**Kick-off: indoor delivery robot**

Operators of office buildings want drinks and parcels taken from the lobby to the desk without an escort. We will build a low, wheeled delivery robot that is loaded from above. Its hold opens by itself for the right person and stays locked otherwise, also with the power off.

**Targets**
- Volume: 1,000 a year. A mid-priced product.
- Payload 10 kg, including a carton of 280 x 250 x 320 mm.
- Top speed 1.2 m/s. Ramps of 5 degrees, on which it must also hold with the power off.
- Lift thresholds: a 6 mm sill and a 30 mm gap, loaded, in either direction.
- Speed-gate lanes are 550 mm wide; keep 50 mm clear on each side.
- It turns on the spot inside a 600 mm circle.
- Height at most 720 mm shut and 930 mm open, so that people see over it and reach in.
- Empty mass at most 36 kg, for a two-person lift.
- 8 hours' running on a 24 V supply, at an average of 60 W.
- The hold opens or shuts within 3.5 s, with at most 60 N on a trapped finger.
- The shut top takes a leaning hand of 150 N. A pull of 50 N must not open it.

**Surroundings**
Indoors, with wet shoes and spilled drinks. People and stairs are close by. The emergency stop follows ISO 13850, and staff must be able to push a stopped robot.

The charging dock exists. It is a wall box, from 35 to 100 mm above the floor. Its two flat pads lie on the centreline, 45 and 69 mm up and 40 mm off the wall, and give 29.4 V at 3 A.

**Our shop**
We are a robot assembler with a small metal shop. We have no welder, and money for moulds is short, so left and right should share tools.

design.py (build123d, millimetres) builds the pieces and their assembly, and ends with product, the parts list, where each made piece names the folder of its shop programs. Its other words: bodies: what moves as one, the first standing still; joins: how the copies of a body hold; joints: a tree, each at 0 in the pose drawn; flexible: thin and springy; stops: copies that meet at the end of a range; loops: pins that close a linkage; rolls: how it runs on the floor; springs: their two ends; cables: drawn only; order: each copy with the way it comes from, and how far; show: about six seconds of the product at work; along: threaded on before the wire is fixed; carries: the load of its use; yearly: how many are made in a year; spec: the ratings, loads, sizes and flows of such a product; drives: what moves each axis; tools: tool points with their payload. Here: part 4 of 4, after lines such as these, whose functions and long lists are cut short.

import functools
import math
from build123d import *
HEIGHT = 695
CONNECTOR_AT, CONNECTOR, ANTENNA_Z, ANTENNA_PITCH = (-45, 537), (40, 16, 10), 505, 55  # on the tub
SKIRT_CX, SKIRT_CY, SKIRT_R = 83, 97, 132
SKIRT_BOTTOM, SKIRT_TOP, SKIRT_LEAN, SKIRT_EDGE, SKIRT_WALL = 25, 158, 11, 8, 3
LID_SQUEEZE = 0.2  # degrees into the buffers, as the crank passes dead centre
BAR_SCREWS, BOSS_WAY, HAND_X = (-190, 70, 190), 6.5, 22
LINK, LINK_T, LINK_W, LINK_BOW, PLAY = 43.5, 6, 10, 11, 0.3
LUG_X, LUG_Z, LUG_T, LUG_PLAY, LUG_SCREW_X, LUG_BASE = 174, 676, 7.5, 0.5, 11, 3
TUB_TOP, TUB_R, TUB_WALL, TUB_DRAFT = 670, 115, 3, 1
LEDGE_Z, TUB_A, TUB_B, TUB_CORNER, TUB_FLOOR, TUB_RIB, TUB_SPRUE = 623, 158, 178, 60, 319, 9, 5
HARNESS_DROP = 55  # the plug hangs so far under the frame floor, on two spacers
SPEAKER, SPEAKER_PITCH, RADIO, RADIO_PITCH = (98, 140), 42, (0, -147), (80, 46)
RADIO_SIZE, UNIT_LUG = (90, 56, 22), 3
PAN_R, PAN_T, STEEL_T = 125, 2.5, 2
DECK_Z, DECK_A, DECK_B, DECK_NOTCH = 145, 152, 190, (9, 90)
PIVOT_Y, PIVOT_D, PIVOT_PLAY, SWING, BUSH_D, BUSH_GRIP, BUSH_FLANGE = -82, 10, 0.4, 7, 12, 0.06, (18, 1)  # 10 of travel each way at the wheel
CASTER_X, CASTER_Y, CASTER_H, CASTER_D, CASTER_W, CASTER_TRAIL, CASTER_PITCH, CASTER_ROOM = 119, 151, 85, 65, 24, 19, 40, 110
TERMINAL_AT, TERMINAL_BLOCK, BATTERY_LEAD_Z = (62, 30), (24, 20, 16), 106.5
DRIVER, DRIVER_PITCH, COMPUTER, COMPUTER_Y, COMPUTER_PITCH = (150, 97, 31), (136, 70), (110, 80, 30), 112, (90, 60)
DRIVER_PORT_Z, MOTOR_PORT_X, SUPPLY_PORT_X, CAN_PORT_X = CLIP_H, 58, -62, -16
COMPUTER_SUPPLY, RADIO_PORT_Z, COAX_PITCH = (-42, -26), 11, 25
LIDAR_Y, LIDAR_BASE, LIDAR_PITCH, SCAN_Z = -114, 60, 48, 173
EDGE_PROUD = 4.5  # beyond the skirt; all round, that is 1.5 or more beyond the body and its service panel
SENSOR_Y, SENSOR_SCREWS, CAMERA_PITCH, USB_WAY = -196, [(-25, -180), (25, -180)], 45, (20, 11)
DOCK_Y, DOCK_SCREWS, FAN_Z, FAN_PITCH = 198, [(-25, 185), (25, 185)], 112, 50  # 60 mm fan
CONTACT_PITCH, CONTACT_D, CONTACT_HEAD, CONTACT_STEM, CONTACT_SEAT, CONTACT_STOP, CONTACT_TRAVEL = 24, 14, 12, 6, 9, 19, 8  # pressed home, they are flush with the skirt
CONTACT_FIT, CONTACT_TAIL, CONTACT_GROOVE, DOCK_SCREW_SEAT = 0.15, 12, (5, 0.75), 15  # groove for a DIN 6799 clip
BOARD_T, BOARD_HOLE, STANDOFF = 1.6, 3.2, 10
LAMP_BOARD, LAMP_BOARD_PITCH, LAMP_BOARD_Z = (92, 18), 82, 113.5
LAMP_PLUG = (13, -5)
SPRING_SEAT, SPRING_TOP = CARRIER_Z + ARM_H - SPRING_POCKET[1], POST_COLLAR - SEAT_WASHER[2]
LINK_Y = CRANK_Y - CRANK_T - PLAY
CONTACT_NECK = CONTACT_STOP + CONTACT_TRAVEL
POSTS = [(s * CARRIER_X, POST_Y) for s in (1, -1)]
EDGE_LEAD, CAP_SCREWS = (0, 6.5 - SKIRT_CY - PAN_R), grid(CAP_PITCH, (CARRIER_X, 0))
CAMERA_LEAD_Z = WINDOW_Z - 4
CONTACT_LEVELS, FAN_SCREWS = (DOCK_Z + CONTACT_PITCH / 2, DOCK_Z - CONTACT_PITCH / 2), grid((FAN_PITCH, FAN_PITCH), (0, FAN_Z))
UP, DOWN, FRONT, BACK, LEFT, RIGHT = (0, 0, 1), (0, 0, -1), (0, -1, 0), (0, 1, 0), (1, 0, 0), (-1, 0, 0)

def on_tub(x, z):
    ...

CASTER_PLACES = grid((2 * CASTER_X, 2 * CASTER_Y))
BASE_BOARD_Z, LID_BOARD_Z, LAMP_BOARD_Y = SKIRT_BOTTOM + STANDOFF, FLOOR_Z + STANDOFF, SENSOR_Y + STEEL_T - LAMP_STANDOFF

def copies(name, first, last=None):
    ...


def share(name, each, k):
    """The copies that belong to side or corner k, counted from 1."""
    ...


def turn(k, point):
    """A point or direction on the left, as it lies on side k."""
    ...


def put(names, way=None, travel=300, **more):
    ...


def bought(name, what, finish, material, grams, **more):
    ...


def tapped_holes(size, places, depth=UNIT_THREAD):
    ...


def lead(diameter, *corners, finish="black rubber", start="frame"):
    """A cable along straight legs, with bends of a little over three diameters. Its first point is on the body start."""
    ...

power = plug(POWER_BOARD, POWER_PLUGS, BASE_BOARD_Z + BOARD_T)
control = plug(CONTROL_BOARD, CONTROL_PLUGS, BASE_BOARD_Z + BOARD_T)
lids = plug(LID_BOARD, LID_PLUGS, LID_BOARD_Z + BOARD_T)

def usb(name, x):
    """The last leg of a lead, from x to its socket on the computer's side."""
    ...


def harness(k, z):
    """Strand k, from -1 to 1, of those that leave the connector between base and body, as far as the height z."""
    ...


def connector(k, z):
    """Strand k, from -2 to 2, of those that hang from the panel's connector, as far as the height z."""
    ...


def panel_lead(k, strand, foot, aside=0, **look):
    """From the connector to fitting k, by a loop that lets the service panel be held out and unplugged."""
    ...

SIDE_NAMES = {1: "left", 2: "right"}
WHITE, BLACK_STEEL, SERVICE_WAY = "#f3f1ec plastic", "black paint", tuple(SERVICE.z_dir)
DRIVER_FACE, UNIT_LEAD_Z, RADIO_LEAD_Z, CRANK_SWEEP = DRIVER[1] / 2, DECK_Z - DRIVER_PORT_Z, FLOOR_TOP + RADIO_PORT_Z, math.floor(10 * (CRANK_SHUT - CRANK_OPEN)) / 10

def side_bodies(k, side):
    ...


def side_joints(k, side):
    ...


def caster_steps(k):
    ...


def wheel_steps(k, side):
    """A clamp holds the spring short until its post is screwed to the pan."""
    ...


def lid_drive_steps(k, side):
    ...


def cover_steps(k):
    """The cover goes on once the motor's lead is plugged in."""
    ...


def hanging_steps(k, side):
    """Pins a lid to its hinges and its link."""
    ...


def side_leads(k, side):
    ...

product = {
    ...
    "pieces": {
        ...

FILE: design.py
        **bought("Lead grommet", "slit rubber grommet for a 10 mm hole", "black rubber", "rubber EPDM", 0.4),
        **bought("Ledge plug", "slit rubber plug 16 x 24 x 2, with a 4 mm hole", "black rubber", "rubber EPDM", 0.9),
        **bought("Harness spacer", "hexagon spacer M3 x 55, tapped at both ends", "nickel", "brass", 8.9, threads=tapped_holes(3, [(0, 0)], HARNESS_DROP)),
        **bought("Motor lead clip", "cable tie on a self-adhesive stand, for 7 mm", "black plastic", "PA6", 1),
        **bought("Lid lead clip", "cable tie on a self-adhesive stand, for 4 mm", "black plastic", "PA6", 1),
        **bought("Spacer", "hexagon spacer M3 x 10, tapped through", "nickel", "brass", 1.6, threads=tapped_holes(3, [(0, 0)], STANDOFF)),
        **bought("Ring terminal", "crimp ring terminal M3", "tin", "copper", 0.4),
        # Machine screws that have no lock nut come with a locking patch, which their standards' names leave out
        **{name: {"bought": standard} for standard, names in {
            "ISO7380 M3x6": ["Board screw", "Spacer screw", "Cliff screw", "Terminal screw", "Camera screw", "Lamp board screw", "Motor screw", "Mount screw", "Cover screw"],
            "ISO7380 M3x8": ["Lidar screw", "Floor unit screw", "Hinge screw", "Harness screw", "Arm screw"],
            "ISO7380 M4x8": ["Hatch screw", "Dock screw", "Unit screw", "Skirt screw", "Frame screw"],
            "ISO7380 M4x10": ["Strap screw", "Shell screw", "Crank block screw"],
            "ISO7380 M4x12": ["Hold screw"],
            "ISO7380 M4x20": ["Fan screw"],
            "ISO7380 M5x8": ["Pivot bracket screw"],
            "ISO7380 M5x10": ["Post screw", "Deck screw"],
            "ISO7380 M5x12": ["Caster screw", "Pillar screw"],
            "ISO7380 M5x16": ["Caster bracket screw"],
            "ISO4762 M4x20": ["Block screw"],
            "ISO4762 M6x25": ["Cap screw"],
            "ISO10642 M3x8": ["Service screw"],
            "ISO4026 M6x8": ["Foot screw"],
            "ISO7040 M5": ["Lock nut"],
            "ISO4035 M10x0.75": ["Clutch nut"],
            "ISO7089 M16": ["Spring seat"],
            "ISO2338 3x8": ["Pivot dowel", "Support dowel"],
            "TAPPING 2.9x9.5": ["Lid screw", "Panel screw"],
            "INSERT M3x4": ["Service insert"],
            "CLINCH M3": ["Cliff nut", "Floor unit nut", "Mount nut", "Cover nut", "Harness nut"],
            "CLINCH M4": ["Hatch nut", "Strap nut", "Dock nut", "Block nut", "Fan nut", "Deck nut", "Sensor nut", "Floor nut", "Frame nut", "Hold nut"],
            "CLINCH M5": ["Pivot bracket nut"],
            "STANDOFF M3x10": ["Standoff"],
            "STANDOFF M3x16": ["Lamp standoff"],
            "MAGNET 4x2": ["Magnet"],
        }.items() for name in names},
        "Hinge clip": {"bought": "DIN6799 3.2", "flexible": True},
        "Lug clip": {"bought": "DIN6799 3.2", "flexible": True},
        "Link clip": {"bought": "DIN6799 4", "flexible": True},
        "Pivot clip": {"bought": "DIN6799 8", "flexible": True},
        "Contact clip": {"bought": "DIN6799 5", "flexible": True},
    },
    "bodies": {
        "frame": [],
        **side_bodies(1, "left"),
        **side_bodies(2, "right"),
        **{f"caster fork {k}": [f"Caster fork-{k}"] for k in range(1, 5)},
        **{f"caster wheel {k}": [f"Caster wheel-{k}"] for k in range(1, 5)},
        **{f"contact {k}": [f"Dock contact-{k}", f"Contact clip-{k}", f"Ring terminal-{k}", f"Terminal screw-{k}"] for k in (1, 2)},
    },
    "joins": [
        *([c, "Chassis pan-1", "press"] for c in copies("Hatch nut", 1, 4) + copies("Cliff nut", 1, 12)),
        *([c, f"Pivot bracket-{k}", "press"] for k in (1, 2) for c in share("Pivot bracket nut", 2, k) + share("Pivot dowel", 2, k)),
        *([f"Support dowel-{k}", f"Body support-{k}", "press"] for k in (1, 2, 3)),
        *([c, "Battery strap-1", "press"] for c in copies("Strap nut", 1, 4)),
        *([c, "Dock bracket-1", "press"] for c in copies("Dock nut", 1, 2) + copies("Block nut", 1, 2) + copies("Fan nut", 1, 4)),
        *([c, "Sensor bracket-1", "press"] for c in copies("Lamp standoff", 1, 2) + copies("Sensor nut", 1, 2)),
        *([c, "Deck-1", "press"] for c in copies("Deck nut", 1, 6) + copies("Harness nut", 1, 2)),
        *([c, "Frame floor-1", "press"] for c in copies("Standoff", 1, 4) + copies("Floor nut", 1, 6) + copies("Floor unit nut", 1, 8)),
        *([c, "Body shell-1", "press"] for c in copies("Service insert", 1, 4)),
        *([c, f"Side frame-{k}", "press"] for k in (1, 2) for c in share("Frame nut", 3, k) + share("Hold nut", 3, k)),
        *([c, f"Tub rail-{k}", "press"] for k in (1, 2) for c in share("Frame nut", 3, k + 2)),
        *([c, f"Lid bracket-{k}", "press"] for k in (1, 2) for c in share("Cover nut", 2, k)),
        *([c, f"Motor mount-{k}", "press"] for k in (1, 2) for c in share("Mount nut", 2, k)),
        *([c, f"Wheel carrier-{k}", "press"] for k in (1, 2) for c in share("Post bush", 2, k)),
        *([c, f"Hinge block-{k}", "press"] for k in range(1, 7) for c in share("Hinge sleeve", 2, k)),
        *([f"{name}-{k}", f"Link-{k}", "press"] for k in (1, 2) for name in ("Link sleeve", "Lug sleeve")),
        *([f"Crank bush-{k}", f"Crank block-{k}", "press"] for k in (1, 2)),
        *([f"Shaft pin-{k}", f"{name}-{k}", "press"] for k in (1, 2) for name in ("Clutch hub", "Lid motor shaft")),
        *([c, f"Guide post-{k}", "press"] for k in (1, 2) for c in share("Stop ring", 2, k)),
        *([c, "Skirt-1", "snap"] for c in copies("Sonar", 1, 2)),
        *([c, "Tub-1", "snap"] for c in copies("Lid buffer", 1, 4)),
        *([c, "Tub-1", "press"] for c in copies("Ledge plug", 1, 2)),
        *([f"{colour} light pipe-1", "Skirt-1", "glue"] for colour in ("Blue", "Green", "Amber")),
        *([f"Magnet-{k}", f"Crank-{k}", "glue"] for k in (1, 2)),
        *([f"Clutch nut-{k}", f"Clutch hub-{k}", "glue"] for k in (1, 2)),  # locking compound in the thread keeps the clutch's setting
        # From here on, "glue" is double-sided tape or the piece's own adhesive back
        *([c, "Skirt-1", "glue"] for c in ["Window-1", "Slit liner-1"]),
        *([c, "Tub-1", "glue"] for c in ["Panel connector-1", *copies("Antenna", 1, 3)]),
        *([c, f"Motor mount-{k}", "glue"] for k in (1, 2) for c in share("End switch", 2, k)),
        *([c, "Deck-1", "glue"] for c in copies("Motor lead clip", 1, 2)),
        *([f"Lid lead clip-{k}", f"Side frame-{k}", "glue"] for k in (1, 2)),
        ["Label-1", "Lid-1", "glue"],
        ["Safety edge-1", "Chassis pan-1", "glue"],
        ["Battery pad-1", "Battery strap-1", "glue"],
    ],
    "joints": [
        *side_joints(1, "left"),
        *side_joints(2, "right"),
        *({"name": f"caster swivel {k}", "type": "hinge", "on": "frame", "moves": f"caster fork {k}", "at": [x, y, CASTER_H - 8], "axis": UP}
          for k, (x, y) in enumerate(CASTER_PLACES, 1)),
        *({"name": f"caster wheel {k}", "type": "hinge", "on": f"caster fork {k}", "moves": f"caster wheel {k}", "at": [x, y + CASTER_TRAIL, CASTER_D / 2], "axis": LEFT}
          for k, (x, y) in enumerate(CASTER_PLACES, 1)),
        *({"name": f"contact {k}", "type": "slide", "on": "frame", "moves": f"contact {k}", "at": [0, DOCK_Y, z], "axis": FRONT, "range": [0, CONTACT_TRAVEL]}
          for k, z in enumerate(CONTACT_LEVELS, 1)),
    ],
    "stops": [
        *({"joint": f"{side} suspension", "at": at, "between": [f"Wheel carrier-{k}", ring]}
          for k, side in SIDE_NAMES.items() for ring, at in zip(share("Stop ring", 2, k), (SWING, -SWING))),
        *({"joint": f"{side} lid", "at": -LID_SQUEEZE, "between": [f"Lid bar-{k}", f"Lid buffer-{2 * k}"]} for k, side in SIDE_NAMES.items()),
        *({"joint": f"{side} crank", "at": CRANK_SWEEP, "between": [f"Crank-{k}", f"Crank block-{k}"]} for k, side in SIDE_NAMES.items()),
        *({"joint": f"contact {k}", "at": at, "between": [f"{name}-{k}", "Contact block-1"]}
          for k in (1, 2) for name, at in (("Contact clip", 0), ("Dock contact", CONTACT_TRAVEL))),
    ],
    "loops": [{"between": [f"{side} link", f"{side} lid"], "at": turn(k, (LUG_X, LINK_Y - LINK_T / 2, LUG_Z)), "axis": BACK} for k, side in SIDE_NAMES.items()],
    "springs": [
        *({"copy": f"Wheel spring-{k}", "from": [f"{side} carrier", [*POSTS[k - 1], SPRING_SEAT]], "to": ["frame", [*POSTS[k - 1], SPRING_TOP]]} for k, side in SIDE_NAMES.items()),
        *({"copy": f"Contact spring-{k}", "from": ["frame", [0, DOCK_Y + CONTACT_SEAT, z]], "to": [f"contact {k}", [0, DOCK_Y + CONTACT_NECK, z]]}
          for k, z in enumerate(CONTACT_LEVELS, 1)),
    ],
    # The hub motors drive direct, at 1.2 m/s at most. Their brakes hold 2 N m each without power; the loaded robot needs 1.25 on a slope of 5 degrees.
    # Each lid is worked by its crank, which turns 200 degrees for the lid's 95, through a clutch that slips at 1.5 N m: 250 N on two linings at a radius of 8.4.
    # The lid's weight asks 0.4 and the gear bears 2, so a lid that is pushed by hand gives way, at 10 N in mid travel, and the end switches find the crank again.
    # The bridge's current limit gives 0.8 N m to lower a lid, which with the lid's weight is under 50 N on a finger in the seam, and less at the rim.
    "drives": [
        *({"joint": f"{side} wheel", "by": [f"Hub stator-{k}", f"Hub rotor-{k}"], "rated": 3, "peak": 9, "speed": 990, "brake": True} for k, side in SIDE_NAMES.items()),
        *({"joint": f"{side} crank", "by": [f"Lid motor-{k}", f"Lid motor shaft-{k}"], "rated": 1.5, "peak": 1.5, "speed": 72, "brake": False} for k, side in SIDE_NAMES.items()),
    ],
    "tools": [{"on": "Tub-1", "at": [0, 0, TUB_FLOOR + TUB_WALL], "payload_kg": 10}],
    "carries": [{"on": ["Tub-1"], "newtons": 100}],
    "rolls": {"along": FRONT, "wheels": [*([f"{side} wheel", f"Tyre-{k}"] for k, side in SIDE_NAMES.items()), *([f"caster wheel {k}", f"Caster wheel-{k}"] for k in range(1, 5))]},

    # Rails. "24 V" is the battery's 21 to 29.4.
    #   24 V, 30 A fuse: battery -> power board -> two 30 A relays in series -> servo driver -> each hub motor (15 A peak; phases and encoder in one lead).
    #     Before the second closes, a small third relay charges the driver across it, through 24 ohms and a thermistor fuse, and opens again.
    #     The voltage behind each is read, so a welded contact is found at the next start.
    #   24 V, 2 A fuse, from behind the relays: the lid board's two bridges -> each lid motor (0.3 A raising, 0.1 A lowering).
    #   24 V, 5 A fuse, always live: the two brake coils (0.25 A each). They are drawn off with the second relay, or by the release button alone, for pushing.
    #     A diode keeps that button off the relays' coils.
    #   The same through the power button: the converters, the lid board's logic and the computer.
    #     The computer's USB feeds and reads lidar, depth camera and radio, and commands the control board through its USB bridge; the radio has the three antennas.
    #   12 V, 2 A: the relay coils and the fan.
    #   5 V, 2 A: control board, with sonars, cliff sensors, safety edge and lamp board on its inputs and outputs. CAN joins it to driver and lid board.
    #   3.3 V, 1 A, on the lid board: lid encoders and end switches (in the motor leads), and the speaker.
    #   Charge, 29.4 V 3 A: dock contacts or socket -> blocking diode and 5 A fuse -> battery. Both are read: the dock ends the approach, and a cord in the socket bars driving.
    #   Stop: one channel of the stop button feeds the first relay's coil, and the other the second's and the third's, so either alone cuts wheels and lids.
    #     The brakes fall with the second. The control board reads the button, has a transistor for each coil, and drops all when the safety edge is pressed or its loop is broken.
    #     While a lid is open the servos hold the wheels. A lid whose encoder stalls is sent back.
    #   Lidar, depth camera and map keep the robot off people and stairs at speed. It reverses, docks and passes close by at a creep of 0.05 m/s, from which it stops in 3.4 mm.
    #     Cliff sensors (76 ahead of the casters) and safety edge (4.5 proud, for a toe or a kerb) are then the last resort. What meets the covers higher up stalls the servos,
    #     whose current is limited at the creep, or jolts the inertial unit, and either stops the robot.
    "cables": [
        *side_leads(1, "left"),
        *side_leads(2, "right"),
        # The battery's lead lies in a loop, so that the pack is let down through the hatch before it is unplugged
        lead(7, *((x, y, BATTERY_LEAD_Z) for x, y in ((TERMINAL_AT[0], TERMINAL_AT[1] - TERMINAL_BLOCK[1] / 2), (TERMINAL_AT[0], -45), (-8, -45), (-8, 84))),
             *power("battery", BATTERY_LEAD_Z)[::-1], finish="red rubber"),
        lead(7, *power("drive", 75), (SUPPLY_PORT_X, 98, UNIT_LEAD_Z), (SUPPLY_PORT_X, DRIVER_FACE, UNIT_LEAD_Z), finish="red rubber"),
        lead(4, *power("computer", 88), *((COMPUTER_SUPPLY[0], COMPUTER_Y - COMPUTER_SUPPLY[1], z) for z in (96, DECK_Z - COMPUTER[2]))),
        lead(5, *power("control", 72), (-42, 108, 107), *control("power", 107)[::-1]),
        lead(3, *power("fan", 90), (-44, 172, 96), (-44, 188, FAN_Z + 10), (-30, 188, FAN_Z + 10)),
        lead(3, (-9, DOCK_Y - CONTACT_TAIL - 0.4, CONTACT_LEVELS[0]), (-24, DOCK_Y - CONTACT_TAIL - 0.4, CONTACT_LEVELS[0]), *power("dock", 58, 2)[::-1],
             finish="red rubber", start="contact 1"),
        lead(3, (9, DOCK_Y - CONTACT_TAIL - 0.4, CONTACT_LEVELS[1]), (22, DOCK_Y - CONTACT_TAIL - 0.4, CONTACT_LEVELS[1]), (18, 177, 76),
             *power("dock", 76, -2)[::-1], start="contact 2"),
        lead(4, *control("driver", 90), (CAN_PORT_X, -84, UNIT_LEAD_Z), (CAN_PORT_X, -DRIVER_FACE, UNIT_LEAD_Z)),
        lead(4, *control("computer", 80), (98, -118, 122), *usb("control", 98)),
        lead(4, (7, LIDAR_Y, 137), (83, LIDAR_Y, 137), *usb("lidar", 83)),
        lead(4, (0, SENSOR_Y + STEEL_T + 2, CAMERA_LEAD_Z), (0, -144, CAMERA_LEAD_Z), (91, -144, 135), *usb("camera", 91)),
        lead(3, (LAMP_PLUG[0], LAMP_BOARD_Y - BOARD_T - 1.5, LAMP_BOARD_Z + LAMP_PLUG[1]), (LAMP_PLUG[0], LAMP_BOARD_Y - BOARD_T - 1.5, 70), *control("lamps", 70)[::-1]),
        lead(3, (*EDGE_LEAD, SKIRT_BOTTOM + 3), (*EDGE_LEAD, 55), *control("edge", 55)[::-1]),
        # All that goes to the body passes the drawer connector
        lead(8, *harness(-0.7, 105), *power("body", 70)[::-1]),
        lead(3.5, *usb("radio", 70)[::-1], (70, 142, 109), *harness(1, 109)[::-1]),
        lead(4.5, *harness(-1, 298), *lids("power", 298)[::-1]),
        lead(3.5, *harness(1, 285), (152, 118, 285), (152, RADIO[1], RADIO_LEAD_Z), (RADIO_SIZE[0] / 2, RADIO[1], RADIO_LEAD_Z)),
        lead(6, *harness(0, 287), (20, 192, 330), *connector(-2, 400)[::-1]),
        panel_lead(1, -1, 445),
        panel_lead(0, 0, 435, -24, finish="yellow rubber"),
        panel_lead(3, 1, 445, finish="red rubber"),
        panel_lead(2, 2, 455),
        lead(3, *lids("speaker", 289), (0, 140, 289), (40, 140, 269), (SPEAKER[0] - 25, 140, 269)),
        *(lead(1.2, (i * ANTENNA_PITCH, -on_tub(0, ANTENNA_Z - 38).position.Y - 1.1, ANTENNA_Z - 38), (i * ANTENNA_PITCH, -180, 375), (i * COAX_PITCH, -200, 300),
               (i * COAX_PITCH, -200, RADIO_LEAD_Z), (i * COAX_PITCH, RADIO[1] - RADIO_SIZE[1] / 2, RADIO_LEAD_Z)) for i in (-1, 0, 1)),
    ],
    # In service, battery and casters come out from below; lids, lid drives and tub from above; the buttons with their panel from behind.
    # The body lifts off, and unplugs itself, after three set screws in the slit; then the skirt comes off and the base is open all round.
    "order": [
        put("Chassis pan-1"), put(copies("Hatch nut", 1, 4), UP, 40), put(copies("Cliff nut", 1, 12), DOWN, 40), put("Safety edge-1", DOWN, 40),
        *(caster_steps(k) for k in range(1, 5)), *(put(f"@caster {k}", UP) for k in range(1, 5)),
        put(copies("Caster bracket screw", 1, 12), DOWN, 60), put(copies("Lock nut", 1, 12), UP),
        *wheel_steps(1, "left"), *wheel_steps(2, "right"),
        put("@left arm", UP), put("@right arm", UP), put(copies("Pivot bracket screw", 1, 4) + copies("Post screw", 1, 2), DOWN, 60),
        *({"group": board, "steps": [put(f"{board}-1"), put(share("Spacer", 4, k), DOWN, 30), put(share("Board screw", 4, k), UP, 30)]}
          for k, board in enumerate(("Power board", "Control board"), 1)),
        put("@Power board", UP), put("@Control board", UP), put(copies("Spacer screw", 1, 8), DOWN, 60),
        put(copies("Cliff sensor", 1, 6), UP), put(copies("Cliff screw", 1, 12), UP),
        {"group": "contacts", "steps": [
            put("Contact block-1"), put(copies("Contact spring", 1, 2), BACK, 60), put(copies("Dock contact", 1, 2), BACK, 60), put(copies("Contact clip", 1, 2), RIGHT, 40)]},
        {"group": "dock", "steps": [
            put("Dock bracket-1"), put(copies("Dock nut", 1, 2), UP, 140), put(copies("Block nut", 1, 2), FRONT, 40), put(copies("Fan nut", 1, 4), BACK, 40),
            put("@contacts", BACK, 60), put(copies("Block screw", 1, 2), BACK, 60), put(copies("Ring terminal", 1, 2), FRONT, 40), put(copies("Terminal screw", 1, 2), FRONT, 40),
            put("Fan-1", FRONT, 60), put(copies("Fan screw", 1, 4), FRONT, 60)]},
        put("@dock", UP), put(copies("Dock screw", 1, 2), DOWN, 60),
        {"group": "sensors", "steps": [
            put("Sensor bracket-1"), put(copies("Lamp standoff", 1, 2), BACK, 60), put(copies("Sensor nut", 1, 2), DOWN, 60), put(["Depth camera-1", "Lamp board-1"], FRONT, 60),
            put(copies("Camera screw", 1, 2), BACK, 60), put(copies("Lamp board screw", 1, 2), FRONT, 60)]},
        *({"group": f"support {k}", "steps": [put(f"Body support-{k}"), put(f"Support dowel-{k}", DOWN, 30)]} for k in (1, 2, 3)),
        {"group": "deck", "steps": [
            put("Deck-1"), put(copies("Deck nut", 1, 6) + copies("Harness nut", 1, 2), DOWN, 30), put(["Lidar-1", "Harness socket-1"], UP, 60),
            *(put(f"@support {k}", UP, 60) for k in (1, 2, 3)), put(copies("Lidar screw", 1, 4) + copies("Support screw", 4, 6), DOWN, 60), put(copies("Harness screw", 1, 2), UP, 60),
            put(["Servo driver-1", "Computer-1", *copies("Motor lead clip", 1, 2)], DOWN, 60), put("@sensors", DOWN, 80), put(copies("Unit screw", 1, 10), UP, 60)]},
        put("@deck", UP), put(copies("Deck screw", 1, 6), UP, 80),
        {"group": "skirt", "steps": [
            put("Skirt-1"), put("Slit liner-1", UP, 80), put(["Window-1", "Sonar-1", "Sonar-2", "Blue light pipe-1", "Green light pipe-1", "Amber light pipe-1"], FRONT, 60)]},
        put("@skirt", UP), put(copies("Skirt screw", 1, 6), UP, 80),
        *lid_drive_steps(1, "left"), *lid_drive_steps(2, "right"),
        *({"group": f"side {k}", "steps": [
            put(f"Side frame-{k}"), put(share("Frame nut", 3, k), path=[(0, 0, 10), turn(k, (-40, 0, 0))]), put(share("Hold nut", 3, k), path=[(0, 0, -10), turn(k, (-40, 0, 0))]),
            put(f"Side panel-{k}", turn(k, LEFT), 60), put([f"Lid lead clip-{k}", *share("Panel screw", 6, k)], turn(k, RIGHT), 60)]} for k in (1, 2)),
        *({"group": f"rail {k}", "steps": [put(f"Tub rail-{k}"), put(share("Frame nut", 3, k + 2), path=[(0, 0, 10), turn(k, (0, 40, 0))])]} for k in (1, 2)),
        {"group": "shell", "steps": [put("Body shell-1"), put(copies("Service insert", 1, 4), SERVICE_WAY, 40)]},
        {"group": "buttons", "steps": [
            put("Service panel-1"), put("Stop plate-1", SERVICE_WAY, 60), put(["Stop button-1", "Release button-1", "Power button-1", "Charge socket-1"], SERVICE_WAY, 60),
            put(["Stop button nut-1", "Button nut-1", "Button nut-2", "Socket nut-1"], [-v for v in SERVICE_WAY], 60)]},
        {"group": "hold", "steps": [put("Tub-1"), put(copies("Lid buffer", 1, 4), UP, 40), put(copies("Antenna", 1, 3), FRONT, 80), put("Panel connector-1", BACK, 80)]},
        {"group": "body", "steps": [
            put("Frame floor-1"), put(copies("Floor nut", 1, 6), UP, 30), put(copies("Standoff", 1, 4) + copies("Floor unit nut", 1, 8), DOWN, 30),
            put(copies("Harness spacer", 1, 2) + copies("Body foot", 1, 3), DOWN, 80), put(copies("Harness screw", 5, 6) + copies("Support screw", 1, 3), UP, 40),
            put("Harness plug-1", DOWN, 80), put(copies("Harness screw", 3, 4), DOWN, 60),
            put(["Lid board-1", "Speaker-1", "Radio-1"], UP, 80), put(copies("Board screw", 9, 12) + copies("Floor unit screw", 1, 8), UP, 80),
            put("@rail 1", UP, 80), put("@rail 2", UP, 80), put("@side 1", UP, 80), put("@side 2", UP, 400), put(copies("Frame screw", 1, 12), DOWN, 80),
            put("@hold", UP, 400), put(copies("Ledge plug", 1, 2), UP, 100), put("@left lid drive", UP, 100), put("@right lid drive", UP, 100), put(copies("Hold screw", 1, 6), UP, 100),
            *cover_steps(1), *cover_steps(2), *hanging_steps(1, "left"), *hanging_steps(2, "right"),
            put("@shell", DOWN, 580), put(copies("Shell screw", 1, 6), DOWN, 80), put("@buttons", SERVICE_WAY, 80), put(copies("Service screw", 1, 4), SERVICE_WAY, 40)]},
        put("@body", UP, 100), *(put(f"Foot screw-{k}", way, 150) for k, way in enumerate((RIGHT, LEFT, BACK), 1)),
        {"group": "strap", "steps": [put("Battery strap-1"), put(copies("Strap nut", 1, 4), UP, 100), put("Battery pad-1", DOWN, 100)]},
        {"group": "battery", "steps": [
            put("Battery hatch-1"), put("Battery tray-1", UP, 40), put("Battery-1", UP, 100), put("@strap", UP, 100), put(copies("Strap screw", 1, 4), DOWN, 40)]},
        put("@battery", DOWN, 120), put(copies("Hatch screw", 1, 4), DOWN, 60),
    ],
    "show": [
        {"move": {"roll": 500}, "seconds": 1},
        {"move": {"left crank": CRANK_SWEEP, "right crank": CRANK_SWEEP}, "seconds": 2.8},
        {"light": True, "seconds": 0.3},
        {"move": {"left crank": 0, "right crank": 0}, "seconds": 2.8},
        {"move": {"roll": 900}, "seconds": 0.8},
    ],
    "spec": {"grams": 32000, "size": [2 * (SKIRT_CX + SKIRT_R + EDGE_PROUD), None, HEIGHT], "volts": 24, "watts": 60, "run_hours": 8,
             "loads": [{"on": "Lid-1", "newtons": 150, "way": DOWN, "at": [HAND_X, 0, HEIGHT]}]},
}
